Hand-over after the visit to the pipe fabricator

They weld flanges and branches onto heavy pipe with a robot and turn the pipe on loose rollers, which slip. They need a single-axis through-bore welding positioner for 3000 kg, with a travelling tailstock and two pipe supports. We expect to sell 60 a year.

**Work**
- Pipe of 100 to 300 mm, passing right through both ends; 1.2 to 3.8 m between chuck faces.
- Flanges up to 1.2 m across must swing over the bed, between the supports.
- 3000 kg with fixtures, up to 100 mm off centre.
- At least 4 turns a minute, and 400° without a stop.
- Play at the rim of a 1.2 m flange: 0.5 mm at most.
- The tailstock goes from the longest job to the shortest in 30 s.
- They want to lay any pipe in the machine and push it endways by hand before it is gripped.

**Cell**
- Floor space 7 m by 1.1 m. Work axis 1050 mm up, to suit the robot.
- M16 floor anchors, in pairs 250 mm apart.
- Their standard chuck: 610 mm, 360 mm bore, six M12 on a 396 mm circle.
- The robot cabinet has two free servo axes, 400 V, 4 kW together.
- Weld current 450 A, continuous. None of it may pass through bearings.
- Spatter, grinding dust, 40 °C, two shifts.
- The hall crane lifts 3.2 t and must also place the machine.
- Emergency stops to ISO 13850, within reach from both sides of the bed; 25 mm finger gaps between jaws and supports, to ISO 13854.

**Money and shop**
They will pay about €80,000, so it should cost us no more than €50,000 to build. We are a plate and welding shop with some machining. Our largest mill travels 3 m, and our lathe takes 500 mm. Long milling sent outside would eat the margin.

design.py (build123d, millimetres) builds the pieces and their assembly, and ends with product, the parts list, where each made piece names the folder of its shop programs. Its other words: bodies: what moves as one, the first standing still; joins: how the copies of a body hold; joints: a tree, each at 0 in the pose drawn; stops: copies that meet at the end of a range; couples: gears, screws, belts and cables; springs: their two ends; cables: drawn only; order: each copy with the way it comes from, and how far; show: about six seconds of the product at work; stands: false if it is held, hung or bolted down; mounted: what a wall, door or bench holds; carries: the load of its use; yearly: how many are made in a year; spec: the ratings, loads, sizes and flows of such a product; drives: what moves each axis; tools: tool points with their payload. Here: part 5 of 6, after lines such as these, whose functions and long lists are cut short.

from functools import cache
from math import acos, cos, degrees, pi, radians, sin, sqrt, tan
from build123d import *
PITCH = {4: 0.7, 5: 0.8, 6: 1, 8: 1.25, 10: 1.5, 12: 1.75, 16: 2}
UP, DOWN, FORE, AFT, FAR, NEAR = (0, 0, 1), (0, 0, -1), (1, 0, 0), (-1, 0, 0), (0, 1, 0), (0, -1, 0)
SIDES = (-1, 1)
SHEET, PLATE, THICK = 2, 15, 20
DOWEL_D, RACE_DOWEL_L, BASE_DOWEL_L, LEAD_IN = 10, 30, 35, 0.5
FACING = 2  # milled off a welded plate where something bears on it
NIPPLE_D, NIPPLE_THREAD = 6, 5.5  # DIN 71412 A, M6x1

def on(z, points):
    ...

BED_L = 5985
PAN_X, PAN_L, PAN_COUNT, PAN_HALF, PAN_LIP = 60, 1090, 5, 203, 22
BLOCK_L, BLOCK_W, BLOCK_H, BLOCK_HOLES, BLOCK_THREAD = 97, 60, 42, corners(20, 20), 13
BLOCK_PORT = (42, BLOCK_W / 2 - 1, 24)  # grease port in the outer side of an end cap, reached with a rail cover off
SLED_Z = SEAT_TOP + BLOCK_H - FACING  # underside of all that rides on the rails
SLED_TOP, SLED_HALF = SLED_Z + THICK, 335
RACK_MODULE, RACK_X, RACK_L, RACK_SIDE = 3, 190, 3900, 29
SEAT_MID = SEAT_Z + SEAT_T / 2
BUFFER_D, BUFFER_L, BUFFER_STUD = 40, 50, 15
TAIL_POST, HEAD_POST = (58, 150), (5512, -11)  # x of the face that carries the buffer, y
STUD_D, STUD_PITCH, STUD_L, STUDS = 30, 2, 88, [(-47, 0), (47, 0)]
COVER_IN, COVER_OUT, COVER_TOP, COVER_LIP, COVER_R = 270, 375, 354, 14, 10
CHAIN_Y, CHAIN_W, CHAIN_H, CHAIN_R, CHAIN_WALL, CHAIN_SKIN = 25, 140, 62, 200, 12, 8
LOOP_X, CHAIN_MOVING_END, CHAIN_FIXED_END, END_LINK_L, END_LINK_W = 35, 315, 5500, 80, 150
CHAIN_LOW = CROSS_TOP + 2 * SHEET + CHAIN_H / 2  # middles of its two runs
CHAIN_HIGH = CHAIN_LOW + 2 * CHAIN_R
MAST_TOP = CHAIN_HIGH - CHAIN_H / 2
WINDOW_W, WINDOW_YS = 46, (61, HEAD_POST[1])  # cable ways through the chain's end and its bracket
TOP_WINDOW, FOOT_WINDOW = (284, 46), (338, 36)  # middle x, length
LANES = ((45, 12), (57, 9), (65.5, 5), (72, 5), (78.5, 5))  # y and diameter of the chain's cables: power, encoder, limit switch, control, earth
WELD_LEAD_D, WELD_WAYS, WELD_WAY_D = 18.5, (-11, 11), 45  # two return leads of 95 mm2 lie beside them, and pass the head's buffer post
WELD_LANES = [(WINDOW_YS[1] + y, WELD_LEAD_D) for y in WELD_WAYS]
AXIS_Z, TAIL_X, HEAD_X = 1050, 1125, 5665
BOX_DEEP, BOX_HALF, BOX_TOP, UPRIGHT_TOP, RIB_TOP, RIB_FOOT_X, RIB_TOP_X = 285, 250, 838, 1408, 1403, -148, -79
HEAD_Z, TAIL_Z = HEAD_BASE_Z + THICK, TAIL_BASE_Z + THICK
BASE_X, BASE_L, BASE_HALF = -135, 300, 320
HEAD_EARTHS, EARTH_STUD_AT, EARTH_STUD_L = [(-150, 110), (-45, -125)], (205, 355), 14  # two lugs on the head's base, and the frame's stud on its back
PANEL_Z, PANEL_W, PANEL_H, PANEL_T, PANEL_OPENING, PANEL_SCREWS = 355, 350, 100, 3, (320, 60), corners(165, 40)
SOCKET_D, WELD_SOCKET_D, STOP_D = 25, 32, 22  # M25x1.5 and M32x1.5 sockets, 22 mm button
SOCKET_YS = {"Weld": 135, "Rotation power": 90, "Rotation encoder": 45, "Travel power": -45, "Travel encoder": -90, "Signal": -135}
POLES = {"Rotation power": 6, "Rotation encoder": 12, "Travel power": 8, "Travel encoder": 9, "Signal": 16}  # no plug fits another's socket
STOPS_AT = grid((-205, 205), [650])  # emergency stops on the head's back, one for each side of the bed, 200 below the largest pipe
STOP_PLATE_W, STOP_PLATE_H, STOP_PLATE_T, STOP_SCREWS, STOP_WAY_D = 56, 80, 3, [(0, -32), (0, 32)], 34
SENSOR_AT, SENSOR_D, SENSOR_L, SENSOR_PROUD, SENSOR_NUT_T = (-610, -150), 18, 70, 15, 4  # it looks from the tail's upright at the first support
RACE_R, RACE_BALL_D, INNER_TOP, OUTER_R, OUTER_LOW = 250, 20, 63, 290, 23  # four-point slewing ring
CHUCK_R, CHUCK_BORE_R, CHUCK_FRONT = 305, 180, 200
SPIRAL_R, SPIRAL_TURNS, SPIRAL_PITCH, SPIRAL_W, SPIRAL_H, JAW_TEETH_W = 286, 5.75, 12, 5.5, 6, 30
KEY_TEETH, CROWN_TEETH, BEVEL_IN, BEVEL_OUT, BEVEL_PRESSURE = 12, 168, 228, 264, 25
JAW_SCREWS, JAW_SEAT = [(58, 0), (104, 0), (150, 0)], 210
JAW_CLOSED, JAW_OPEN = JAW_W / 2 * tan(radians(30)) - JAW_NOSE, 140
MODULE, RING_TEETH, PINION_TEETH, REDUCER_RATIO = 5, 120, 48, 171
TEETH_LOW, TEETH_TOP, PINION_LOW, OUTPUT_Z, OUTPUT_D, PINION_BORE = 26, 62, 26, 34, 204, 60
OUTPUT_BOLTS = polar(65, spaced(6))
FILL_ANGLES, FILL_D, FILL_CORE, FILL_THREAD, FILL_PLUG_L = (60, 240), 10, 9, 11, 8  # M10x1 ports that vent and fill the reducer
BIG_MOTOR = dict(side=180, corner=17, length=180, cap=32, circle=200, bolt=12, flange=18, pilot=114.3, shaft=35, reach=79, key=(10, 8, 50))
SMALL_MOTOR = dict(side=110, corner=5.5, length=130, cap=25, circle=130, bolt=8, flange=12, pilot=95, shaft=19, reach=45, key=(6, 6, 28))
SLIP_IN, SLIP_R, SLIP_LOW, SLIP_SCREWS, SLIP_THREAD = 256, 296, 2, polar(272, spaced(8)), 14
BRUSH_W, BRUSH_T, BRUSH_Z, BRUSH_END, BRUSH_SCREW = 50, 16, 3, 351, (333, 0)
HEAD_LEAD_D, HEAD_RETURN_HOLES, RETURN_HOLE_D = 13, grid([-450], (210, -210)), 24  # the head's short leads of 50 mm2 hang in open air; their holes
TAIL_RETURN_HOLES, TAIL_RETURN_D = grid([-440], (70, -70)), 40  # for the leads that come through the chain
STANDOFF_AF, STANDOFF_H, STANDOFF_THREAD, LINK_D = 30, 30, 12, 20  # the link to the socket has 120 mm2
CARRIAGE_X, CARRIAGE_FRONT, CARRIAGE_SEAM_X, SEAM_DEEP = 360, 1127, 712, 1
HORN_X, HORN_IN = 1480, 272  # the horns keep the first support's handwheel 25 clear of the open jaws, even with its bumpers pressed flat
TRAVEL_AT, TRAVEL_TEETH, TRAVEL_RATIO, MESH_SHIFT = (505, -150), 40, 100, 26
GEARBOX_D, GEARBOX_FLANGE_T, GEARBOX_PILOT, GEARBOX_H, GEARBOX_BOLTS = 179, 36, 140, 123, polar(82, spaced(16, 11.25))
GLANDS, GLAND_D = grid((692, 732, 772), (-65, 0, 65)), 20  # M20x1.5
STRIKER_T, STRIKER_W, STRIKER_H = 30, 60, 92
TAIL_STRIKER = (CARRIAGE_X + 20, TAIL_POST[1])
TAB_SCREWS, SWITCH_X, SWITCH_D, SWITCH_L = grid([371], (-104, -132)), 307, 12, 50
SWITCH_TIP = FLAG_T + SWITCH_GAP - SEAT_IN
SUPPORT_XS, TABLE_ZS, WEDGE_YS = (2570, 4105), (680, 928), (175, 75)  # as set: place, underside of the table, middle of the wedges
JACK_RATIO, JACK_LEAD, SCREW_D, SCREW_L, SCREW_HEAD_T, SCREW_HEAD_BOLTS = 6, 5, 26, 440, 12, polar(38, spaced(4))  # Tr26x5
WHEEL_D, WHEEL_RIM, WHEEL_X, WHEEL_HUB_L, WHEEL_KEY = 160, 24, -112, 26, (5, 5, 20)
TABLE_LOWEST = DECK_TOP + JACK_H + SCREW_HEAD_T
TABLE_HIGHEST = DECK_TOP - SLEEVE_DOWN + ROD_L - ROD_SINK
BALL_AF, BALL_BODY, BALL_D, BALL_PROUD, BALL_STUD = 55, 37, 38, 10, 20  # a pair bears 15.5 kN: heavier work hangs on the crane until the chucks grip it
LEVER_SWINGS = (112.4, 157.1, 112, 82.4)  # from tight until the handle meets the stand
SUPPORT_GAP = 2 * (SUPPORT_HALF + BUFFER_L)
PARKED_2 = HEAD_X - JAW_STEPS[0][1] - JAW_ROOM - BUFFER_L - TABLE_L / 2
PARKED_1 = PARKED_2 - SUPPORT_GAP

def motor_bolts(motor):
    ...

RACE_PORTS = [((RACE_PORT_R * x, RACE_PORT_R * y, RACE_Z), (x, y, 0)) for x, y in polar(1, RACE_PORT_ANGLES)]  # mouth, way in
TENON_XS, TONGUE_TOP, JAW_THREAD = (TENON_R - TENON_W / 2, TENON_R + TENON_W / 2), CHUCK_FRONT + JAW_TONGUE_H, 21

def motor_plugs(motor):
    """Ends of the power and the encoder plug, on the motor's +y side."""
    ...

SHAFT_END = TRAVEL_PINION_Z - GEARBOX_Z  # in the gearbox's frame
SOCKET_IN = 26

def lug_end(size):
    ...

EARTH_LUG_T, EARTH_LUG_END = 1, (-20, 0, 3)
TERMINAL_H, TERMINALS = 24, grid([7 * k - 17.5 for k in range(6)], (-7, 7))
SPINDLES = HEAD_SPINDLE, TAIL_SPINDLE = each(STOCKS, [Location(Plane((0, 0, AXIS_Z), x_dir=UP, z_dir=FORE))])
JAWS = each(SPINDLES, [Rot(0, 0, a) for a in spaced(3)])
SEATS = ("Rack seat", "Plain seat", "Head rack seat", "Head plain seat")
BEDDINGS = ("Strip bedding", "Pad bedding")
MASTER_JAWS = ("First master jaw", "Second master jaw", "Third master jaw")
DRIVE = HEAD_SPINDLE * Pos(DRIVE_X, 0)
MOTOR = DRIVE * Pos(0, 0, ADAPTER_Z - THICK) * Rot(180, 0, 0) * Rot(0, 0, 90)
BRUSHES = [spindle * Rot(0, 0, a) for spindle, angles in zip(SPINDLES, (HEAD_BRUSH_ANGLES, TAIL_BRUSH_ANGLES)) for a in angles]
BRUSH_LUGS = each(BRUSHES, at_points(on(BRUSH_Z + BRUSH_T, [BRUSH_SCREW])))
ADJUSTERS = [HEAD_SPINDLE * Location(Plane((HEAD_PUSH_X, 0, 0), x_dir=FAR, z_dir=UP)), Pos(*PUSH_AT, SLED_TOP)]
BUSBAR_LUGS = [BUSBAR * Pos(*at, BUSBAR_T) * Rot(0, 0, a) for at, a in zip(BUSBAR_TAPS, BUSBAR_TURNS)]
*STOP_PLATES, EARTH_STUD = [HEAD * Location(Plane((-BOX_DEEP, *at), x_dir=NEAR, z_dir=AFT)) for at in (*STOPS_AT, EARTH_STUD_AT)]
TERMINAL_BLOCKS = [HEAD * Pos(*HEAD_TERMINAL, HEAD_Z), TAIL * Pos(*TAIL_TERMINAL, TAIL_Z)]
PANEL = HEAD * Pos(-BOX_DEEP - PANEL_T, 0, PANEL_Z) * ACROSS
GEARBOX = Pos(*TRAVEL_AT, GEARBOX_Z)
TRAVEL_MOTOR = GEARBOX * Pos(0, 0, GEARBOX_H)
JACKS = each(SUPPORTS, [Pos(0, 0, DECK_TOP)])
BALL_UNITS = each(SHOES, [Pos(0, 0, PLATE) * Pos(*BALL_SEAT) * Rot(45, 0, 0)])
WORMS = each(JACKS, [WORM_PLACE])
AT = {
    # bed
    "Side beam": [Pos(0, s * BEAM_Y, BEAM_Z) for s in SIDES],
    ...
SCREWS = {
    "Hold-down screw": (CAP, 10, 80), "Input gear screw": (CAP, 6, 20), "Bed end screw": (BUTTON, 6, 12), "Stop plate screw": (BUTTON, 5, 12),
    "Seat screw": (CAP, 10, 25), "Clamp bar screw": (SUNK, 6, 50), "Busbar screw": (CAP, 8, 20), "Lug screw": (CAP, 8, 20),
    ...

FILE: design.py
# ================================================================ product
BLUE, BLACK, STEEL, DARK = "#1660dc paint", "#282828 paint", "steel", "blackened steel"
S235, S355, DC01, C45 = "mild steel S235", "structural steel S355", "steel DC01", "steel C45"
STAINLESS, CASE_STEEL, SHAFT_STEEL, LAMINATE = "stainless steel 304", "case-hardening steel 16MnCr5", "hardened shaft steel", "phenolic laminate"
ALLOY_STEEL, BRONZE, COPPER = "alloy steel 42CrMo4", "phosphor bronze", "copper"


def made(material, finish, *names):
    return {name: {"folder": name.lower().replace(" ", "_"), "material": material, "finish": finish} for name in names}


def bought(name, finish=STEEL, grams=None, material="steel", **more):
    return {"bought": name, "finish": finish, "material": material, **({"grams": grams} if grams else {}), **more}


def female(places, d, depth, along=DOWN, pitch=None):
    return [{"male": False, "d": d, "pitch": pitch or PITCH[d], "from": list(at), "to": list(Vector(at) + Vector(along) * depth)} for at in places]


def male(d, start, end, pitch=None):
    return [{"male": True, "d": d, "pitch": pitch or PITCH[d], "from": [0, 0, start], "to": [0, 0, end]}]


def servo(axis, motor, name, grams):
    looks = {"motor": "#202020 paint", "stator": "copper", "rotor": STEEL, "brake": DARK, "encoder": "green plastic"}
    parts = {f"{axis} {part}": bought(name, finish, round(share * grams)) for (part, finish), share in zip(looks.items(), (0.22, 0.42, 0.24, 0.11, 0.01))}
    parts[f"{axis} rotor"]["threads"] = female([(0, 0, -motor["reach"])], 6, 16, UP)
    return parts


ORIGIN = [(0, 0, 0)]
CHUCK = "three-jaw scroll chuck 610, bore 360, two key pinions"
GEARED_RING = "four-point ball slewing bearing 400 x 610 x 77, sealed, 42CrMo4, external gear m5 z120 induction-hardened and ground"
PLAIN_RING = "four-point ball slewing bearing 400 x 580 x 77, sealed"
REDUCER = "RV cycloidal reducer 160E, 171:1, 1568 N m"
GEARBOX_NAME = "planetary gearbox 140, 100:1, 320 N m, keyed shaft"
JACK = "worm gearbox screw jack 25 kN, 6:1, lead screw Tr26x5, self-locking"
CHAIN = "closed cable chain 116 x 46, radius 200, with end links"
BALL_UNIT = "heavy-duty ball transfer unit 38, hexagon body, stud M16, 11 kN"
GUIDE_BLOCK = bought("linear guide block size 30, low, sealed, 38 kN", grams=750,
                     threads=female(on(BLOCK_H, BLOCK_HOLES), 8, BLOCK_THREAD) + female([BLOCK_PORT], NIPPLE_D, NIPPLE_THREAD + 2, NEAR))
NIPPLE = bought("grease nipple DIN 71412 A M6x1", "zinc steel", threads=male(NIPPLE_D, 0, -NIPPLE_THREAD))
INNER_THREADS = [thread for mouth, inward in RACE_PORTS for thread in female([mouth], NIPPLE_D, NIPPLE_THREAD + 2, inward)]
OUTER_THREADS = female(on(OUTER_LOW, SLIP_SCREWS), 6, SLIP_THREAD, UP)
BUFFER = bought("rubber buffer 40 x 50, stud M10 x 15", "black rubber", 110, "rubber NR", threads=male(10, 0, -BUFFER_STUD))
BUSH = bought("wrapped bronze bush 30 x 34 x 30", "bronze", material="bronze")
CABLE_LUG = bought("tubular cable lug 50 mm2, M8, 250 A", COPPER, 35, COPPER)
TAIL_LUG = bought("tubular cable lug 95 mm2, M8, narrow palm, 400 A", COPPER, 55, COPPER)
SOCKET_THREAD = male(SOCKET_D, 0, -SOCKET_IN, 1.5)

PIECES = {
    **made(S355, BLACK, "Side beam", "Cross member", "Carriage plate"),
    **made(S235, BLACK, "Beam cap", "Foot plate", "Foot lug", "Foot gusset", "Buffer post", "Drive plate", "Chain bracket", "Bracket cheek", "Switch bracket"),
    **made(S235, BLACK, "Carriage striker", "Carriage rib"),
    **made(S235, DARK, "Limit flag", "Adjusting bar", "Stop washer"),
    **made(S235, STEEL, "Head spacer", "Tail spacer"),
    **made(DC01, BLACK, "Pinion guard", "Pinion guard end"),
    **made(S235, BLUE, *SEATS, "Head pad", "Clamp bar", "Guard bar", "Rack guard", "Cover bracket", "Corner block"),
    **made(S235, BLUE, "Head upright", "Tail upright", "Head side", "Tail side", "Head back", "Tail back", "Head top", "Pedestal top", "Lifting ear", "Head base", "Tail base", "Hatch frame"),
    **made(S235, BLUE, "Support base", "Support face", "Support side", "Support deck", "Support striker", "Wedge shoe", "Ball wedge", "Wedge plate"),
    **made(DC01, BLUE, "Floor pan", "Chain trough", "Rail cover", "Short rail cover", "Tail end plate", "Head end plate", "Bed end plate", "Band flange", "Chuck band", "Brush hood"),
    **made(DC01, "#f2c200 paint", "Stop plate"),
    **made(DC01, BLUE, "Tail guard flange", "Tail guard wall", "Gear guard flange", "Gear guard wall", "Gear guard skirt", "Skirt flange", "Skirt front"),
    **made(STAINLESS, "stainless steel", "Port cover", "Hatch cover", "Head hatch cover", "Socket panel"),
    **made(S355, BLUE, "Chuck plate", "Support table"),
    **made(S355, DARK, "Reducer plate"),
    **made(C45, DARK, "Motor adapter"),
    **made(ALLOY_STEEL, BLUE, "Guide sleeve"),
    **made(SHAFT_STEEL, "chrome", "Guide rod"),
    **made(CASE_STEEL, STEEL, "Drive pinion"),
    **made(BRONZE, "bronze", "Slip ring"),
    **made(COPPER, COPPER, "Busbar"),
    **made(LAMINATE, "brown plastic", "Brush holder", "Brush lid", "Race insulator", "Wedge insulator"),
    **made("spring steel", DARK, "Brush spring"),
    **{name: {"bought": f"{standard} M{d}x{length}", "finish": DARK} for name, (standard, d, length) in SCREWS.items()},
    **{f"{what} washer": {"bought": f"ISO7089 M{size}"} for what, size in (("Head", 16), ("Tail", 16), ("Reducer plate", 16), ("Drive plate", 10), ("Holder", 6), ("Chain", 6))},
    **{f"{what} lock washer": bought(f"ribbed safety lock washer M{size}", DARK) for what, size in (("Handwheel", 5), ("Gear", 6), ("Brush", 8), ("Lug", 8), ("Pinion", 12))},
    **{f"{what} dowel": {"bought": f"ISO2338 {DOWEL_D}x{length}"} for what, length in (("Base", BASE_DOWEL_L), ("Race", RACE_DOWEL_L))},
    **{f"{what} nipple": NIPPLE for what in ("Race", "Carriage", "Support")},
    "Jack-in nut": {"bought": "ISO4035 M8"}, "Switch nut": {"bought": "ISO4035 M12x1"},
    "Adapter seal": {"bought": "ORING 165x3", "material": "rubber NBR"}, "Motor seal": {"bought": "ORING 122x3", "material": "rubber NBR"},
    "Fill plug": bought("taper screw plug DIN 906 M10x1", "zinc steel", threads=male(FILL_D, 0, FILL_PLUG_L, 1)),
    "Levelling screw": bought("hollow levelling screw M30x2 x 88, dog point, hexagon socket", "zinc steel", threads=male(STUD_D, STUD_L, 9, STUD_PITCH)),
    "Levelling nut": bought("thin lock nut M30x2", "zinc steel", threads=female(ORIGIN, STUD_D, 15, UP, STUD_PITCH)),
    **{name: bought("mineral-filled epoxy chocking paste", "#282828 plastic", grams, "epoxy resin") for name, grams in zip(BEDDINGS, (3400, 250))},
    "End buffer": BUFFER, "Bumper": BUFFER,
    "Rail": bought("linear guide rail size 30 x 2760, hardened, ground and black-coated", DARK, 12300),
    "Carriage block": GUIDE_BLOCK, "Support block": GUIDE_BLOCK,
    "Rack": bought("rack m3, 29 x 29, hardened, lengths butted to 3900", DARK, 22500),
    "Travel pinion": bought("spur pinion m3 z40 with hub, hardened, bore 40 with keyway", DARK, 2800),

    "Chain run": bought(CHAIN, "#202020 plastic", 15500, "PA6"), "Chain loop": bought(CHAIN, "#202020 plastic", 2500, "PA6"),
    "Grommet": bought("split strain-relief grommet for a 50 hole, five cables", "black rubber", material="rubber EPDM"),
    "Weld grommet": bought("split strain-relief grommet for a 50 hole, two cables", "black rubber", material="rubber EPDM"),
    "Line grommet": bought("rubber grommet for an 8 hole, bore 4", "black rubber", material="rubber NBR"),
    "Cable grip": bought("split strain-relief grommet for a 36 x 46 window, five cables", "black rubber", material="rubber EPDM"),
    "Weld cable grip": bought("split strain-relief grommet for a 36 x 46 window, two cables", "black rubber", material="rubber EPDM"),
    **{f"{name} socket": bought(f"servo power socket, {poles} poles, 630 V 30 A" if "power" in name else f"signal socket, {poles} poles, 60 V 7 A", "nickel", 85, threads=SOCKET_THREAD)
       for name, poles in POLES.items()},
    "Weld socket": bought("insulated welding cable socket 95-120 mm2, 500 A", "black plastic", 150, "brass", threads=male(WELD_SOCKET_D, 0, -SOCKET_IN, 1.5)),
    "Weld socket nut": bought("lock nut M32x1.5", "nickel", material="brass", threads=female(ORIGIN, WELD_SOCKET_D, 4, UP, 1.5)),
    "Stop button": bought("emergency stop button 22 mm, two break contacts, 24 V 3 A", "red plastic", 60, "PA6", threads=male(STOP_D, 0, -SOCKET_IN, 1.5)),
    "Socket nut": bought("lock nut M25x1.5", "nickel", material="brass", threads=female(ORIGIN, SOCKET_D, 4, UP, 1.5)),
    "Stop button nut": bought("lock nut M22x1.5", "nickel", material="brass", threads=female(ORIGIN, STOP_D, 4, UP, 1.5)),
    "Earth brush": bought("copper-graphite earthing brush 50 x 16 x 55, 250 A, with a threaded terminal bush", "copper", 230, "copper",
                          threads=female(on(BRUSH_Z + BRUSH_T, [BRUSH_SCREW]), 8, BRUSH_T)),
    "Cable lug": CABLE_LUG, "Busbar lug": CABLE_LUG, "Link lug": bought("tubular cable lug 120 mm2, M8, 500 A", COPPER, 80, COPPER),
    "Tail cable lug": TAIL_LUG, "Tail busbar lug": TAIL_LUG,
    "Standoff": bought("busbar standoff insulator 30 x 30, M8 stud and insert", "red plastic", 55, "bakelite",
                       threads=male(8, 0, -STANDOFF_THREAD) + female([(0, 0, STANDOFF_H)], 8, STANDOFF_THREAD + 2)),
    "Bolt sleeve": bought("insulating sleeve for an M12 bolt, 55 long", "brown plastic", material=LAMINATE),
    "Shoe bush": bought("flanged insulating bush for an M8 screw, flange 26 x 3", "brown plastic", material=LAMINATE),
    "Shoe washer": bought("large washer 8.4 x 24 x 2", "zinc steel"),
    "Earth stud": bought("protective earth stud M8 with toothed collar, contact washers and nut", "brass", 30, "brass", threads=male(8, 0, -EARTH_STUD_L)),
    "Chain bracket washer": bought("serrated lock washer DIN 6798 A 8.4", "zinc steel"),
    "Earth lug": bought("ring cable lug 4 to 6 mm2, M6", "copper", 2, "copper"), "Earth washer": bought("serrated lock washer DIN 6798 A 6.4", "zinc steel"),
    "Cable bush": bought("flanged rubber cable grommet for a 70 hole", "black rubber", material="rubber EPDM"),
    "Terminal block": bought("terminal block, 12 poles, 24 V 6 A", "grey plastic", 60, "PA6"),
    "Head inner race": bought(GEARED_RING, BLUE, 36000, threads=INNER_THREADS), "Geared race": bought(GEARED_RING, STEEL, 29000, threads=OUTER_THREADS),
    "Tail inner race": bought(PLAIN_RING, BLUE, 36000, threads=INNER_THREADS), "Plain race": bought(PLAIN_RING, STEEL, 24000, threads=OUTER_THREADS),
    "Chuck body": bought(CHUCK, "#d4d4d8 paint", 128000), "Scroll": bought(CHUCK, STEEL, 14000), "Key pinion": bought(CHUCK, DARK, 650),
    **{name: bought(CHUCK, "#d4d4d8 paint", 3400, threads=female(on(TONGUE_TOP, JAW_SCREWS), 10, JAW_THREAD)) for name in MASTER_JAWS},
    "Top jaw": bought("hard stepped top jaw for a 610 chuck, tongue and groove", "#d4d4d8 paint", 2800),
    "Reducer case": bought(REDUCER, DARK, 9500), "Reducer input": bought(REDUCER, STEEL, 700),
    "Reducer output": bought(REDUCER, STEEL, 16000, threads=female(on(OUTPUT_Z, OUTPUT_BOLTS), 16, 28)),
    **servo("Rotation", BIG_MOTOR, "AC servo motor 3 kW 400 V, 14.3 N m, 2000 rpm, 180 flange, 24 V brake 40 N m, absolute encoder", 20000),
    **servo("Travel", SMALL_MOTOR, "AC servo motor 1 kW 400 V, 4.8 N m, 2000 rpm, 110 flange, 24 V brake 8 N m, absolute encoder", 7000),
    "Gearbox case": bought(GEARBOX_NAME, "stainless steel", 8500, threads=female(on(GEARBOX_H, motor_bolts(SMALL_MOTOR)), 8, 18)),
    "Gearbox output": bought(GEARBOX_NAME, STEEL, 5500, threads=female([(0, 0, SHAFT_END + 0.5)], 12, 26, UP)),
    "Gearbox input": bought(GEARBOX_NAME, STEEL, 250),
    "Rotation key": bought("parallel key DIN 6885 B 10 x 8 x 50"), "Travel key": bought("parallel key DIN 6885 B 6 x 6 x 28"),
    "Pinion key": bought("parallel key DIN 6885 B 12 x 8 x 63"), "Handwheel key": bought("parallel key DIN 6885 B 5 x 5 x 20"),
    "Pinion washer": bought("shaft end washer 13 x 50 x 5", DARK), "Handwheel washer": bought("shaft end washer 5.5 x 22 x 2", "zinc steel"),
    "Limit switch": bought("inductive proximity switch M12, 4 mm, 24 V, break contact", "nickel", 30, "brass", threads=male(SWITCH_D, 0, SWITCH_L, 1)),
    "Approach sensor": bought("ultrasonic proximity switch M18, 60 to 800 mm, 24 V, break contact", "nickel", 70, "brass", threads=male(SENSOR_D, 0, SENSOR_L, 1)),
    "Sensor nut": bought("lock nut M18x1", "nickel", material="brass", threads=female(ORIGIN, SENSOR_D, SENSOR_NUT_T, UP, 1)),
    "Cable gland": bought("cable gland M20x1.5", "black plastic", 12, "PA6", threads=male(GLAND_D, 0, -9, 1.5)),
    "Grease point": bought("bulkhead grease nipple M10 with guard dish", DARK, threads=male(10, 0, -14)),
    "Lock lever": bought("adjustable clamping lever M12 x 48, brass-tipped screw", "#242424 paint", 230, threads=male(12, 48, 1.5)),
    "Lower bush": BUSH, "Upper bush": BUSH,
    "Jack housing": bought(JACK, "#181818 paint", 7000, "cast iron"), "Jack wheel": bought(JACK, "bronze", 1300, "bronze"),
    "Jack worm": bought(JACK, DARK, 380, threads=female([(0, 0, WHEEL_HUB_L - WHEEL_X - 0.5)], 5, 13)),
    "Jack screw": bought(JACK, BLUE, 2200, threads=female(on(0, SCREW_HEAD_BOLTS), 6, SCREW_HEAD_T)),
    "Handwheel": bought("spoked handwheel 160 with handle, bore 16 with keyway", "#505056 paint", 1900, "cast iron"),
    "Ball housing": bought(BALL_UNIT, "#77777c paint", 550, threads=male(16, 0, -BALL_STUD)), "Ball": bought(BALL_UNIT, STEEL, 225),
}
for painted in ("Shoe screw", "Clamp bar screw", "Rack guard screw"):
    PIECES[painted]["finish"] = BLUE
# These only keep a slip ring in its place until the chuck plate is bolted on
PIECES["Slip ring screw"] = bought("insulating countersunk socket screw M6x30, polyamide", "white plastic", material="PA6", threads=male(6, -4, -SCREWS["Slip ring screw"][2]))
PIECES["Rod screw"] = bought("low-head socket cap screw DIN 7984 M12x25", BLUE, threads=male(12, 0, -SCREWS["Rod screw"][2]))
PIECES["Foot lug"]["threads"] = female(on(THICK, STUDS), STUD_D, THICK, pitch=STUD_PITCH)


def every(*names):
    return [f"{name}-{k + 1}" for name in names for k in range(len(AT[name]))]


def share(k, of, *names):
    """The k-th of that many equal lots of each piece's copies."""
    return [copy for name in names for lot in [len(AT[name]) // of] for copy in every(name)[k * lot:(k + 1) * lot]]


def point(frame, at=(0, 0, 0)):
    return [round(v, 3) for v in (frame * Pos(*at)).position]


def way(frame, direction=UP):
    return [round(v, 6) for v in (frame * Pos(*direction)).position - frame.position]


def back(direction):
    return [-v for v in direction]


def hinge(name, parent, frame, **more):
    return {"name": name, "type": "hinge", "on": parent, "moves": name, "at": point(frame), "axis": way(frame), **more}


def slide(name, parent, at, axis, low, high, **more):
    return {"name": name, "type": "slide", "on": parent, "moves": name, "at": list(at), "axis": list(axis), "range": [low, high], **more}


# ---- bodies and joints
BRUSH_GEAR = ("Brush holder", "Earth brush", "Brush spring", "Brush lid", "Holder washer", "Holder screw", "Brush lock washer", "Brush screw")
ADJUSTER = ("Adjusting bar", "Adjusting bar screw", "Jack-in screw", "Jack-in nut")
EARTHING = ("Earth washer", "Earth lug", "Earth screw")
TURNING = ("Race insulator", "Bolt sleeve", "Slip ring", "Slip ring screw", "Chuck plate", "Chuck plate screw", "Band flange", "Chuck band", "Band screw", "Chuck body", "Chuck bolt")
SERVO = ("motor", "stator", "brake", "encoder")
BODIES = {
    "bed": every("Side beam"),
    "rotation": ["Geared race-1", *share(0, 2, *TURNING)],
    "pinion": every("Drive pinion", "Pinion bolt", "Reducer output"),
    "rotation rotor": every("Rotation rotor", "Rotation key", "Reducer input") + ["Gear lock washer-1", "Input gear screw-1"],
    "travel": [
        *every("Carriage plate", "Carriage rib", "Carriage block", "Carriage nipple", "Carriage screw", "Carriage striker", "Cable gland", "Grease point", "Plug screw"),
        *every("Drive plate", "Drive plate washer", "Drive plate screw", "Gearbox case", "Gearbox screw", "Travel motor screw", *(f"Travel {part}" for part in SERVO)),
        *every("Chain loop", "Chain bracket", "Bracket cheek", "Chain bracket washer", "Chain bracket screw", "Chain end screw", "Switch bracket", "Switch bracket screw", "Limit switch", "Switch nut"),
        *every("Tail upright", "Tail side", "Tail back", "Pedestal top", "Hatch cover", "Tail base", "Tail spacer", "Tail washer", "Tail bolt", "Tail inner race"),
        *every("Tail guard flange", "Tail guard wall", "Tail guard screw", "Brush hood", "Hood screw", "Tail cable lug", "Approach sensor", "Sensor nut"),
        *share(1, 2, "Lifting ear", "Base dowel", "Port cover", "Port screw", "Hatch screw", "Race dowel", "Race screw", "Race nipple", *BRUSH_GEAR, *ADJUSTER),
        *share(1, 2, "Terminal block", "Terminal screw"), *share(2, 3, "Cable bush", *EARTHING),
        *every("Pinion guard", "Pinion guard end", "Pinion guard screw", "Line grommet", "Cable grip", "Weld cable grip"), *every("Chain washer")[2:]],
    "travel pinion": every("Travel pinion", "Pinion key", "Pinion washer", "Pinion lock washer", "Pinion screw", "Gearbox output"),
    "travel rotor": every("Travel rotor", "Travel key", "Gearbox input") + ["Gear lock washer-2", "Input gear screw-2"],
    "tail chuck": ["Plain race-1", *share(1, 2, *TURNING)],
}
UNLOCK = 75  # degrees that lift a lock lever's tip 0.4 off its bar; for more, its handle is lifted and set round
FREED = [{f"lock {4 * k + n}": UNLOCK for n in range(1, 5)} for k in range(2)]
PARK_2 = {**FREED[1], "support 2": PARKED_2 - SUPPORT_XS[1]}
PARK_BOTH = {**PARK_2, **FREED[0], "support 1": PARKED_1 - SUPPORT_XS[0]}
TRAVEL_BACK = TAIL_POST[0] + BUFFER_L - (TAIL_STRIKER[0] - STRIKER_T / 2)
TRAVEL_ON = PARKED_1 - SUPPORT_GAP / 2 - HORN_X
SLIDES = [(HORN_X + SUPPORT_GAP / 2, PARKED_1, {**PARK_2, **FREED[0]}), (SUPPORT_XS[0] + SUPPORT_GAP, PARKED_2, FREED[1])]

JOINTS = [
    hinge("rotation", "bed", HEAD_SPINDLE, range=[-360, 360]),
    hinge("pinion", "bed", DRIVE),
    hinge("rotation rotor", "bed", DRIVE),
    # From buffer to bumper, with the supports parked; the limit switch stops it 35 short of the one, and the approach sensor 60 short of the other
    slide("travel", "bed", (TAIL_X, 0, SLED_Z), FORE, TRAVEL_BACK, TRAVEL_ON, after=PARK_BOTH),
    hinge("travel pinion", "travel", GEARBOX),
    hinge("travel rotor", "travel", GEARBOX),
    hinge("tail chuck", "travel", TAIL_SPINDLE),
]
COUPLES = [
    {"follows": "pinion", "drive": "rotation", "ratio": -RING_TEETH / PINION_TEETH, "between": ["Drive pinion-1", "Geared race-1"]},
    {"follows": "rotation rotor", "drive": "pinion", "ratio": REDUCER_RATIO, "between": ["Reducer input-1", "Reducer output-1"], "unit": True},
    {"follows": "travel pinion", "drive": "travel", "ratio": -360 / (pi * RACK_MODULE * TRAVEL_TEETH), "between": ["Travel pinion-1", "Rack-1"]},
    {"follows": "travel rotor", "drive": "travel pinion", "ratio": TRAVEL_RATIO, "between": ["Gearbox input-1", "Gearbox output-1"], "unit": True},
]
STOPS = [
    {"joint": "travel", "at": TRAVEL_BACK, "between": ["Carriage striker-1", "End buffer-1"]},
    {"joint": "travel", "at": TRAVEL_ON, "between": ["Carriage plate-1", "Bumper-1"]},
    {"joint": "support 1", "at": SLIDES[0][0] - SUPPORT_XS[0], "between": ["Bumper-1", "Carriage plate-1"]},
    {"joint": "support 1", "at": SLIDES[0][1] - SUPPORT_XS[0], "between": ["Bumper-3", "Bumper-5"]},
    {"joint": "support 2", "at": SLIDES[1][0] - SUPPORT_XS[1], "between": ["Bumper-5", "Bumper-3"]},
    {"joint": "support 2", "at": SLIDES[1][1] - SUPPORT_XS[1], "between": ["Support striker-1", "End buffer-2"]},
]

for k, (end, spindle) in enumerate((("head", "rotation"), ("tail", "tail chuck"))):
    scroll = f"{end} scroll"
    BODIES[scroll] = share(k, 2, "Scroll")
    JOINTS.append(hinge(scroll, spindle, SPINDLES[k], holds_by=BODIES[scroll] + share(k, 2, MASTER_JAWS[0])))  # the spiral locks itself
    for n in range(2):
        key = f"{end} key {n + 1}"
        BODIES[key] = share(2 * k + n, 4, "Key pinion")
        JOINTS.append(hinge(key, spindle, AT["Key pinion"][2 * k + n]))
        COUPLES.append({"follows": key, "drive": scroll, "ratio": -CROWN_TEETH / KEY_TEETH, "between": BODIES[key] + BODIES[scroll]})
    for n in range(3):
        jaw, frame = f"{end} jaw {n + 1}", JAWS[3 * k + n]
        BODIES[jaw] = share(k, 2, MASTER_JAWS[n]) + share(3 * k + n, 6, "Top jaw", "Jaw screw")
        # Closed, the three noses meet; wound on past its range, a jaw leaves the spiral
        JOINTS.append(slide(jaw, spindle, point(frame, (CHUCK_R, 0, CHUCK_FRONT)), way(frame, FORE), JAW_CLOSED, JAW_OPEN, comes_out=True, holds_by=[BODIES[jaw][0], BODIES[scroll][0]]))
        COUPLES.append({"follows": jaw, "drive": scroll, "ratio": SPIRAL_PITCH / 360, "between": [BODIES[jaw][0], BODIES[scroll][0]]})

for k, (x, z, (low, high, first)) in enumerate(zip(SUPPORT_XS, TABLE_ZS, SLIDES)):
    n = k + 1
    support, lift, wheel, crank = f"support {n}", f"lift {n}", f"jack wheel {n}", f"handwheel {n}"
    BODIES[support] = share(k, 2, "Support base", "Support block", "Support nipple", "Support screw", "Support face", "Support side", "Support deck", "Bumper",
                            "Guide sleeve", "Lower bush", "Upper bush", "Sleeve screw", "Jack housing", "Jack bolt") + every("Support striker") * k
    BODIES[lift] = share(k, 2, "Support table", "Jack screw", "Guide rod", "Stop washer", "Stop screw", "Rod screw", "Table screw",
                         "Wedge insulator", "Wedge shoe", "Ball wedge", "Wedge plate", "Shoe bush", "Shoe washer", "Shoe screw", "Ball housing", "Ball")
    BODIES[wheel] = share(k, 2, "Jack wheel")
    BODIES[crank] = share(k, 2, "Jack worm", "Handwheel", "Handwheel key", "Handwheel washer", "Handwheel lock washer", "Handwheel screw")
    JOINTS += [
        slide(support, "bed", (x, 0, SLED_Z), FORE, low - x, high - x, after=first, holds_by=[f"Lock lever-{4 * k + 2}", f"Clamp bar-{n}"]),
        slide(lift, support, (x, 0, z), UP, TABLE_LOWEST - z, TABLE_HIGHEST - z, holds_by=[f"Jack screw-{n}", f"Jack wheel-{n}"]),
        hinge(wheel, support, JACKS[k]),
        hinge(crank, support, WORMS[k]),
    ]
    COUPLES += [
        {"follows": wheel, "drive": lift, "ratio": -360 / JACK_LEAD, "between": [f"Jack wheel-{n}", f"Jack screw-{n}"], "unit": True},
        {"follows": crank, "drive": wheel, "ratio": JACK_RATIO, "between": [f"Jack worm-{n}", f"Jack wheel-{n}"], "unit": True},
    ]
    STOPS += [
        {"joint": lift, "at": TABLE_LOWEST - z, "between": [f"Jack screw-{n}", f"Jack housing-{n}"]},
        {"joint": lift, "at": TABLE_HIGHEST - z, "between": [f"Stop washer-{4 * k + 1}", f"Guide sleeve-{4 * k + 1}"]},
    ]
    for j in range(4 * k, 4 * k + 4):
        lock, lever, bar = f"lock {j + 1}", f"Lock lever-{j + 1}", ("Rack guard-1", f"Clamp bar-{n}")[j % 2]
        sides, faces, swing = share(k, 2, "Support side"), share(k, 2, "Support face"), LEVER_SWINGS[j % 4]
        BODIES[lock] = [lever]
        JOINTS.append({**hinge(lock, support, AT["Lock lever"][j]), "type": "screw", "pitch": PITCH[12], "range": [0, swing], "holds_by": [lever, bar]})
        STOPS += [{"joint": lock, "at": 0, "between": [lever, bar]}, {"joint": lock, "at": swing, "between": [lever, (sides[0], *faces, sides[1])[j % 4]]}]


# ---- joins: MAG fillet welds on plate and sections, TIG on the guards, spot welds between trough and pan
def joined(how, copies, *others):
    return [[a, b, how] for a in copies for b in others]


def paired(how, these, those):
    return [[a, b, how] for a, b in zip(these, those)]


JOINS = [
    *joined("weld", every("Cross member"), "Side beam-1", "Side beam-2"),
    *paired("weld", every("Beam cap"), every("Side beam") * 2),
    *(j for k in range(2) for j in joined("weld", share(k, 2, "Foot lug", "Foot gusset"), f"Side beam-{k + 1}")),
    *paired("weld", every("Foot gusset"), every("Foot lug")),
    *paired("glue", every(*BEDDINGS), every("Side beam") * 2),
    *paired("weld", every("Buffer post"), ["Cross member-1", f"Cross member-{PAN_COUNT + 1}"]),
    *paired("weld", every("Chain trough"), every("Floor pan")),
    *paired("weld", every("Chuck band"), every("Band flange")),
    *joined("weld", every("Tail guard wall"), "Tail guard flange-1"),
    *joined("weld", every("Gear guard wall"), "Gear guard flange-1"),
    *joined("weld", every("Gear guard skirt"), *every("Skirt flange", "Skirt front")),
    *joined("weld", every("Pinion guard end"), "Pinion guard-1"),
    *joined("weld", every("Carriage striker", "Carriage rib"), "Carriage plate-1"), ["Support striker-1", "Support base-2", "weld"],
    *joined("weld", every("Bracket cheek"), "Chain bracket-1"), ["Hatch frame-1", "Head back-1", "weld"],
    *paired("weld", every("Ball wedge") * 2, every("Wedge shoe", "Wedge plate")),
    # Bushes and dowels have their oversize as sold, and are drawn at the size of their holes
    *paired("press", every("Lower bush", "Upper bush"), every("Guide sleeve") * 2),
    *paired("press", every("Base dowel"), ["Head pad-1"] * 2 + ["Carriage plate-1"] * 2),
    *paired("press", every("Race dowel"), ["Head upright-1"] * 2 + ["Tail upright-1"] * 2),
    *joined("snap", every("Grommet", "Weld grommet"), "Head end plate-1"), *joined("snap", every("Cable grip", "Weld cable grip"), "Chain bracket-1"),
    ["Line grommet-1", "Pinion guard-1", "snap"],
    *paired("press", every("Cable bush"), ["Head base-1"] * 2 + ["Tail base-1"]),
]
TOPS = every("Head top", "Pedestal top")
for k, end in enumerate(("Head", "Tail")):
    sides, ears = every(f"{end} side"), share(k, 2, "Lifting ear")
    JOINS += joined("weld", [*sides, TOPS[k], f"{end} base-1", *ears], f"{end} upright-1")
    JOINS += joined("weld", [f"{end} back-1", TOPS[k], f"{end} base-1"], *sides) + joined("weld", [TOPS[k], f"{end} base-1"], f"{end} back-1")
    JOINS += joined("weld", ears[:2], sides[0]) + joined("weld", ears[2:], sides[1])
    JOINS += joined("weld", share(k, 2, "Support face", "Support side"), f"Support base-{k + 1}", f"Support deck-{k + 1}")


# ---- order of assembly
def put(copies, direction=None, travel=None):
    return {"put": list(copies), **({"from": list(direction), "travel": travel} if direction else {})}


def by_way(copies, *moves):
    """Several straight moves, from the place outward."""
    return {"put": list(copies), "path": [list(move) for move in moves]}


def sub(name, steps, direction, travel):
    """Builds a group aside, and brings it in."""
    return [{"group": name, "steps": steps}, put([f"@{name}"], direction, travel)]


def from_both(names, travel, k=0, of=1, ways=(NEAR, FAR)):
    """The first half of a lot of copies comes from one side, the second from the other."""
    return [put(share(2 * k + j, 2 * of, name), direction, travel) for name in names for j, direction in enumerate(ways)]


def one_by_one(names, direction, travel, k=0, of=1):
    return [put(share(k, of, name), direction, travel) for name in names]


def bed_steps():
    return [
        put(["Side beam-1"]), put(every("Cross member"), FAR, 200), put(["Side beam-2"], FAR, 200),
        *from_both(["Beam cap"], 50, ways=(AFT, FORE)), put(every("Foot lug"), DOWN, 50), *from_both(["Foot gusset"], 150),
        *one_by_one(["Buffer post", "Levelling screw", "Levelling nut"], UP, 350),
        put(every("Foot plate"), DOWN, 30), put(every("Hold-down screw"), UP, 350),
        *one_by_one([*BEDDINGS, *SEATS, "Head pad", "Seat screw"], UP, 100),
        *(step for k in range(PAN_COUNT) for step in sub(f"pan {k + 1}", [put([f"Floor pan-{k + 1}"]), put([f"Chain trough-{k + 1}"], UP, 120)], UP, 250)),
        put(every("Pan screw"), UP, 200), *from_both(["End buffer"], 40, ways=(FORE, AFT)),
        put(share(0, 2, "Rail"), UP, 80), put(share(1, 2, "Rail"), UP, 80),
        *(put(share(k, 2, "Clamp bar", "Guard bar"), UP, 80) for k in range(2)),
        *one_by_one(["Clamp bar screw", "Rail screw", "Rack", "Rack screw", "Rack guard", "Rack guard screw"], UP, 90),
        *one_by_one(["Limit flag", "Flag screw"], FAR, 40),
        *(put(share(k, 4, "Support block"), AFT, SUPPORT_XS[k // 2] + 150) for k in (3, 2, 1, 0)),
        *(put(share(k, 3, "Carriage block"), AFT, HORN_X) for k in (2, 1, 0)),
        *(put(every("Support nipple", "Carriage nipple")[j::2], direction, 20) for j, direction in enumerate((NEAR, FAR))),
        put(["Head end plate-1"], UP, 250), put(every("Grommet", "Weld grommet"), FORE, 20), put(every("End plate screw")[4:], AFT, 25),
        *one_by_one(["Bed end plate", "Bed end screw"], FORE, 20),
    ]


def support_steps(k):
    n = k + 1
    steps = [put([f"Support base-{n}"]), *[put(every("Support striker"), DOWN, 30)] * k, *one_by_one(["Support side", "Support face", "Support deck"], UP, 220, k, 2)]
    for j in range(4 * k, 4 * k + 4):
        steps += sub(f"sleeve {j + 1}", [put([f"Guide sleeve-{j + 1}"]), put([f"Lower bush-{j + 1}"], DOWN, 40), put([f"Upper bush-{j + 1}"], UP, 40)], UP, 60)
    steps += [put(share(k, 2, "Sleeve screw"), UP, 80), put(share(k, 2, "Jack housing", "Jack worm", "Jack wheel", "Jack screw"), UP, 400), put(share(k, 2, "Jack bolt"), UP, 35)]
    steps += [put([f"Handwheel key-{n}"], UP, 20), *one_by_one(["Handwheel", "Handwheel washer", "Handwheel lock washer", "Handwheel screw"], AFT, 40, k, 2)]
    steps += [put(share(k, 2, "Guide rod"), UP, 450), *one_by_one(["Stop washer", "Stop screw"], DOWN, 200, k, 2)]
    steps += one_by_one(["Support table", "Rod screw", "Table screw", "Wedge insulator"], UP, 50, k, 2)
    for j in (2 * k, 2 * k + 1):
        out = way(BALL_UNITS[j])
        wedge = [put([f"Wedge shoe-{j + 1}"]), put([f"Ball wedge-{j + 1}"], UP, 30), put([f"Wedge plate-{j + 1}"], out, 30), put([f"Ball housing-{j + 1}", f"Ball-{j + 1}"], out, 30)]
        steps += sub(f"wedge {j + 1}", wedge, UP, 40)
    steps += [*one_by_one(["Shoe bush", "Shoe washer", "Shoe screw"], UP, 60, k, 2), *from_both(["Bumper"], 20, k, 2, (AFT, FORE))]
    return [*sub(f"support {n}", steps, UP, 300), put(share(k, 2, "Support screw"), UP, 40), put(share(k, 2, "Lock lever"), UP, 30)]


def pedestal_steps(k):
    end, out = ("Head", "Tail")[k], way(SPINDLES[k])
    return [
        put([f"{end} upright-1"]), put([f"{end} base-1"], DOWN, 40), put(every(f"{end} side"), back(out), 300),
        put([f"{end} back-1"], back(out), 40), put([TOPS[k]], back(out), 300), put(share(k, 2, "Lifting ear"), back(out), 150),
    ]


def by_hatch(copies, k, *moves):
    """Out of its place by these moves, up to the middle of the hatch, and out at the back."""
    return by_way(copies, *moves, [350 * v for v in back(way(SPINDLES[k]))])


def wiring_steps(k):
    lift, inward = (0, 0, 200), (0, -40, 0)
    return [*(by_hatch(share(k, 2, name), k, lift, inward) for name in ("Terminal block", "Terminal screw")), by_hatch((every("Cable bush")[:2], ["Cable bush-3"])[k], k, lift)]


def stop_steps(k):
    stop = [put([f"Stop plate-{k + 1}"]), put([f"Stop button-{k + 1}"], FORE, 40), put([f"Stop button nut-{k + 1}"], AFT, 40)]
    return [*sub(f"stop {k + 1}", stop, FORE, 40), put(share(k, 2, "Stop plate screw"), FORE, 20)]


def ring_steps(k):
    out = way(SPINDLES[k])
    races = (["Head inner race-1", "Geared race-1"], ["Tail inner race-1", "Plain race-1"])[k]
    ring = [put(races), put(share(2 * k, 4, "Race insulator"), back(out), 40), *one_by_one(["Slip ring", "Slip ring screw"], back(out), 40, k, 2)]
    ring += [put([f"Race nipple-{j + 1}"], way(AT["Race nipple"][j]), 20) for j in (2 * k, 2 * k + 1)]
    return [put(share(k, 2, "Race dowel"), out, 30), *sub(f"ring {k + 1}", ring, out, 100), put(share(k, 2, "Race screw"), out, 90)]


def brush_steps(k):
    """Each holder slides in under the slip ring's lip, with its brush."""
    out, steps = way(SPINDLES[k]), []
    for j in (2 * k, 2 * k + 1):
        n, outward = j + 1, way(BRUSHES[j], FORE)
        brush = [put([f"Earth brush-{n}"]), put([f"Brush spring-{n}"], outward, 20)]
        on_top = (f"Brush lid-{n}", every("Cable lug", "Tail cable lug")[j], f"Brush lock washer-{n}", f"Brush screw-{n}")
        holder = [put([f"Brush holder-{n}"]), *sub(f"brush {n}", brush, out, 30), *(put([copy], out, 30) for copy in on_top)]
        steps += [{"group": f"holder {n}", "steps": holder}, by_way([f"@holder {n}"], [27 * v for v in outward], [100 * v for v in out])]
    return steps + one_by_one(["Holder washer", "Holder screw"], out, 60, k, 2)


def adjuster_steps(k):
    return [put([f"Adjusting bar-{k + 1}"]), *one_by_one(["Jack-in nut", "Jack-in screw"], way(ADJUSTERS[k], FAR), 60, k, 2)]


def chuck_steps(k):
    out = way(SPINDLES[k])
    return [
        put(share(2 * k + 1, 4, "Race insulator"), out, 20), *one_by_one(["Bolt sleeve", "Chuck plate", "Chuck plate screw"], out, 100, k, 2),
        *sub(f"band {k + 1}", [put([f"Band flange-{k + 1}"]), put([f"Chuck band-{k + 1}"], out, 30)], out, 30), put(share(k, 2, "Band screw"), out, 80),
        put(share(k, 2, "Chuck body", "Scroll", "Key pinion", *MASTER_JAWS), out, 90), *one_by_one(["Chuck bolt", "Top jaw", "Jaw screw"], out, 130, k, 2),
    ]


def motor_steps(axis, frame, first_gear, n):
    return [
        put(every(*(f"{axis} {part}" for part in SERVO), f"{axis} rotor")), put(every(f"{axis} key"), way(frame, FORE), 20),
        put(every(first_gear), way(frame, DOWN), 90), *one_by_one(["Gear lock washer", "Input gear screw"], way(frame, DOWN), 40, n - 1, 2),
    ]


def head_steps():
    """The reducer plate goes in from the front, before the ring; the drive follows through the hatch piece by piece, each into the pilot of the one before."""
    plugs = [put([f"Fill plug-{k + 1}"], way(at, DOWN), 15) for k, at in enumerate(AT["Fill plug"])]
    drive = [
        *one_by_one(["Reducer plate", "Reducer plate washer", "Reducer plate bolt"], AFT, 80),
        *sub("head adjuster", adjuster_steps(0), AFT, 40), put(share(0, 2, "Adjusting bar screw"), AFT, 60), put(every("Reducer case", "Reducer output"), FORE, 350),
        *sub("adapter", [put(every("Motor adapter")), put(every("Adapter seal"), AFT, 15), *plugs], FORE, 350), *one_by_one(["Reducer screw", "Motor seal"], FORE, 350),
        *sub("rotation motor", motor_steps("Rotation", MOTOR, "Reducer input", 1), FORE, 350), put(every("Rotation motor screw"), FORE, 350),
    ]
    earths = [by_hatch(every(name)[:2], 0, (0, 0, 200)) for name in EARTHING]
    busbar = [*one_by_one(["Standoff", "Busbar", "Busbar screw"], FORE, 350), *(by_hatch(every(name), 0, (20, 0, 0), (0, 0, 100)) for name in ("Busbar lug", "Tail busbar lug", "Link lug")),
              *one_by_one(["Lug lock washer", "Lug screw"], FORE, 350)]
    guard = [put(every("Gear guard flange")), put(every("Gear guard wall"), AFT, 80)]
    panel = [put(every("Socket panel")), *one_by_one([f"{name} socket" for name in SOCKET_YS], FORE, 40), *one_by_one(["Socket nut", "Weld socket nut"], AFT, 40)]
    return [
        *pedestal_steps(0), *one_by_one(["Hatch frame", "Earth stud"], FORE, 20), *wiring_steps(0), *earths, *busbar, *stop_steps(0), *stop_steps(1),
        *drive, *ring_steps(0), *brush_steps(0), *one_by_one(["Drive pinion", "Pinion bolt"], AFT, 60),
        *sub("gear guard", guard, AFT, 100), put(every("Gear guard screw"), AFT, 90), *chuck_steps(0),
        *sub("panel", panel, FORE, 40), put(every("Panel screw"), FORE, 20),
    ]


def skirt_steps():
    """It goes on, and comes off, with the headstock on the bed."""
    skirt = [put(every("Gear guard skirt")), put(every("Skirt flange"), FORE, 20), put(every("Skirt front"), AFT, 20)]
    return [*sub("skirt", skirt, AFT, 330), put(every("Skirt screw"), AFT, 330)]


def carriage_steps():
    switch = [put(every("Switch bracket")), put(every("Limit switch"), FAR, 50), *from_both(["Switch nut"], 45)]
    shroud = [put(every("Pinion guard")), put(every("Pinion guard end"), FAR, 20), put(every("Line grommet"), FORE, 10)]
    return [
        put(every("Carriage plate")), put(every("Carriage striker", "Carriage rib"), DOWN, 30), *sub("pinion guard", shroud, DOWN, 30), put(every("Pinion guard screw"), DOWN, 80),
        *one_by_one(EARTHING, DOWN, 30, 2, 3), *one_by_one(["Cable gland", "Grease point", "Plug screw"], UP, 40), *sub("switch", switch, AFT, 60), put(every("Switch bracket screw"), UP, 30),
    ]


def tail_steps():
    guard = [put(every("Tail guard flange")), put(every("Tail guard wall"), FORE, 30)]
    return [
        *pedestal_steps(1), *wiring_steps(1), put(every("Approach sensor"), FORE, 80), put(["Sensor nut-1"], FORE, 30), by_hatch(["Sensor nut-2"], 1, (-60, 0, 0), (0, -60, 60)),
        *ring_steps(1), *brush_steps(1), *sub("tail guard", guard, FORE, 100), put(every("Tail guard screw"), FORE, 90), *chuck_steps(1),
    ]


def travel_steps():
    drive = [
        put(every("Drive plate")), put(every("Gearbox case", "Gearbox output"), UP, 100), put(every("Gearbox screw"), UP, 60),
        put(every("Pinion key"), FORE, 20), *one_by_one(["Travel pinion", "Pinion washer", "Pinion lock washer", "Pinion screw"], DOWN, 40),
        *sub("travel motor", motor_steps("Travel", TRAVEL_MOTOR, "Gearbox input", 2), UP, 80),
        put(every("Travel motor screw"), UP, 160),
    ]
    bracket = [put(every("Chain bracket")), *from_both(["Bracket cheek"], 20), put(every("Cable grip"), UP, 20), put(every("Weld cable grip"), UP, 20)]
    return [
        *sub("chain bracket", bracket, UP, 40), *one_by_one(["Chain bracket washer", "Chain bracket screw"], UP, 30),
        {"group": "travel drive", "steps": drive}, by_way(["@travel drive"], (0, MESH_SHIFT, 0), (0, 0, 400)),
        *one_by_one(["Drive plate washer", "Drive plate screw"], UP, 60), *sub("travel adjuster", adjuster_steps(1), FAR, 60), put(share(1, 2, "Adjusting bar screw"), UP, 60),
        put(every("Chain run", "Chain loop"), AFT, BED_L), *one_by_one(["Chain washer", "Chain anchor screw", "Chain end screw"], UP, 90),
    ]


ORDER = [
    *bed_steps(), *support_steps(1), *support_steps(0),
    {"group": "carriage", "steps": carriage_steps()}, by_way(["@carriage"], (0, 0, FACING + 0.5), (0, 10, 0), (0, 0, 200)), put(every("Carriage screw"), UP, 40),
    put(every("Tail spacer"), UP, 30), *sub("tailstock", tail_steps(), UP, 150),
    *(by_hatch(every(name)[j::2], 1, (0, 0, 170), (0, -100 * side, 0)) for name in ("Tail washer", "Tail bolt") for j, side in enumerate(SIDES)),
    put(every("Corner block"), UP, 100), put(share(1, 2, "Corner screw"), FORE, 20),
    put(every("Tail end plate"), AFT, 60), put(share(0, 2, "Corner screw") + every("End plate screw")[:4], AFT, 20), *travel_steps(),
    put(every("Head spacer"), UP, 30), *sub("headstock", head_steps(), UP, 150), *one_by_one(["Head washer", "Head bolt"], UP, 50),
    # The pedestals are shifted until the chucks are in line at both ends of the travel, and bolted tight; only then are their dowel holes drilled and reamed
    put(every("Base dowel"), UP, 300), put(every("Brush hood"), FORE, 330), put(every("Hood screw"), FORE, 90), *skirt_steps(),
    *(by_way([f"Port cover-{k + 1}"], (0, 15 * side, 0), (0, 100 * side, 100)) for k, side in enumerate(SIDES[::-1])),
    *from_both(["Port screw"], 150, 0, 2, (FAR, NEAR)), *from_both(["Port cover", "Port screw"], 150, 1, 2),
    put(every("Head hatch cover"), FORE, 20), put(every("Hatch cover"), AFT, 20), *from_both(["Hatch screw"], 20, ways=(FORE, AFT)), *from_both(["Cover bracket", "Cover bracket screw"], 120),
    *(by_way(share(k, 2, "Rail cover", "Short rail cover"), (0, 0, COVER_LIP + 2), (0, side * 250, 0)) for k, side in enumerate(SIDES)),
    put(every("Cover top screw"), UP, 20), *from_both(["Cover side screw"], 20),
]


# ---- cables
def route(body, radius, *corners):
    """Points and directions of a cable that runs from corner to corner, bent to that radius."""
    points = [Vector(c) for c in corners]
    ways = [(b - a).normalized() for a, b in zip(points, points[1:])]
    stations = [(points[0], ways[0])]
    for corner, into, out in zip(points[1:], ways, ways[1:]):
        back_off = radius * tan(radians(into.get_angle(out)) / 2)
        stations += [(corner - into * back_off, into), (corner + out * back_off, out)]
    stations.append((points[-1], ways[-1]))
    return [[body, [round(v, 2) for v in at], [round(v, 4) for v in direction]] for at, direction in stations]


def cable(d, *routes, finish="black rubber"):
    return {"d": d, "finish": finish, "through": [station for part in routes for station in part]}


def from_socket(name, straight, aside=0, down=0):
    """The back of a socket, and the first corner behind it."""
    return [point(PANEL, (SOCKET_YS[name] + aside, -down, SOCKET_IN + z)) for z in (0, straight)]

def to_terminal(end, k, height):
    """Onto a terminal of the head's block (0) or the tail's (1), from that high above it."""
    return [point(TERMINAL_BLOCKS[end], (*TERMINALS[k], TERMINAL_H + z)) for z in (height, 0)]


def to_plug(frame, motor, k, straight):
    x, y, z = motor_plugs(motor)[k]
    return [point(frame, (x, y + lead, z)) for lead in (straight, 0)]


def through_chain(radius, y, before, depth, after, knee=(TOP_WINDOW[0], MAST_TOP - 30)):
    """Down through the head's base, along the chain in lane y, down its bracket and under the carriage."""
    drop, foot, (top, bend) = before[-1][0], FOOT_WINDOW[0], knee
    loop = [["travel", [LOOP_X, y, CHAIN_LOW], list(AFT)], ["travel", [LOOP_X - CHAIN_R, y, CHAIN_LOW + CHAIN_R], list(UP)]]
    return (route("bed", radius, *before, (drop, y, CHAIN_LOW), (CHAIN_FIXED_END - END_LINK_L, y, CHAIN_LOW)) + loop
            + route("travel", radius, (LOOP_X, y, CHAIN_HIGH), (top, y, CHAIN_HIGH), (top, y, bend), (foot, y, SLED_TOP + 40), (foot, y, depth), *after))


def up_gland(k, depth):
    return on(depth, [GLANDS[k]]) + on(SLED_TOP + 95, [GLANDS[k]])


def switch_lead():
    (y, d), terminal = LANES[2], to_terminal(0, 11, 45)
    after = [(SWITCH_X, y - 70, SEAT_MID), (SWITCH_X, SWITCH_TIP + SWITCH_L, SEAT_MID)]
    return cable(d, through_chain(16, y, [*terminal[::-1], (DROP_X - 10, y, terminal[0][2])], SEAT_MID, after))


def control_lead():
    """From the head's terminal block to the tail's."""
    (y, d), start, end, depth = LANES[3], to_terminal(0, 9, 30), to_terminal(1, 0, 45), SLED_Z - 17
    x, v = RISE_X + 8, WINDOW_YS[1] + 25
    after = [(GLANDS[0][0] - 150, y, depth), (GLANDS[0][0] - 50, v, depth), (x, v, depth), (x, v, end[0][2]), *end]
    return cable(d, through_chain(19, y, [*start[::-1], (DROP_X - 10, y, start[0][2])], depth, after))


def earth_lead():
    """From the head's base to the carriage."""
    (y, d), (head, carriage) = LANES[4], ([point(lug, Vector(EARTH_LUG_END) + Vector(AFT) * s) for s in (0, 25)] for lug in AT["Earth lug"][1:])
    depth = SLED_Z - 20
    return cable(d, through_chain(16, y, [*head, (DROP_X, y, HEAD_Z + 55)], depth, [(CARRIAGE_X + 15, y, depth), *carriage[::-1]]), finish=EARTH_GREEN)


def stop_lead(k):
    """From a stop button to the head's terminal block; the one across the box runs under its top."""
    start, end = [point(STOP_PLATES[k], (0, 0, STOP_PLATE_T - SOCKET_IN - z)) for z in (0, (45, 25)[k])], to_terminal(0, (4, 2)[k], 90)
    (x, y, _), side, high = start[-1], STOPS_AT[1][0], BOX_TOP - PLATE - 12
    over = [(x, y, high), (x, side + 22, high)] * k
    return cable(6, route("bed", 19, *start, *over, (x, side + 22 * k, end[0][2] + 70), *end))


def from_lug(lug, size, straight):
    return [point(lug, Vector(lug_end(size)) + Vector(FORE) * s) for s in (0, straight)]


def from_brush(k, size, straight, behind):
    """From a brush's lug through its hole, to that far behind the upright's front."""
    (x, y), level = (HEAD_RETURN_HOLES + TAIL_RETURN_HOLES)[k], BRUSH_Z + BRUSH_T + lug_end(size)[2]
    return [*from_lug(BRUSH_LUGS[k], size, straight), *(point(SPINDLES[k // 2], (x, y, z)) for z in (level, -behind))]


def head_return(k):
    x, y, z = point(BUSBAR_LUGS[k], lug_end(50))
    start = from_brush(k, 50, 30, x - HEAD_X)
    return cable(HEAD_LEAD_D, route("bed", 40, *start, (x, start[-1][1], z), (x, y, z)))


def tail_return(k):
    y, end, depth = WELD_LANES[k][0], from_brush(2 + k, 95, 10, TAIL_X - RISE_X)[::-1], SLED_Z - 42
    start = [*from_lug(BUSBAR_LUGS[2 + k], 95, 28), (DROP_X, y + WELD_WAYS[0], HEAD_Z + 35)]
    after = [(RISE_X, y, depth), (RISE_X, y, TAIL_Z + 100), *end]
    return cable(WELD_LEAD_D, through_chain(58, y, start, depth, after, (TOP_WINDOW[0] + 8, MAST_TOP - 42)))


def weld_link():
    x, y, z = point(BUSBAR_LUGS[-1], lug_end(120))
    return cable(LINK_D, route("bed", 60, (x, y, z), (x, y, PANEL_Z), *from_socket("Weld", 35)[::-1]))


DROP_X, RISE_X = HEAD_X - BASE_X, TAIL_X + BASE_X
EARTH, EARTH_GREEN = point(AT["Earth lug"][0], EARTH_LUG_END), "#7aa020 plastic"
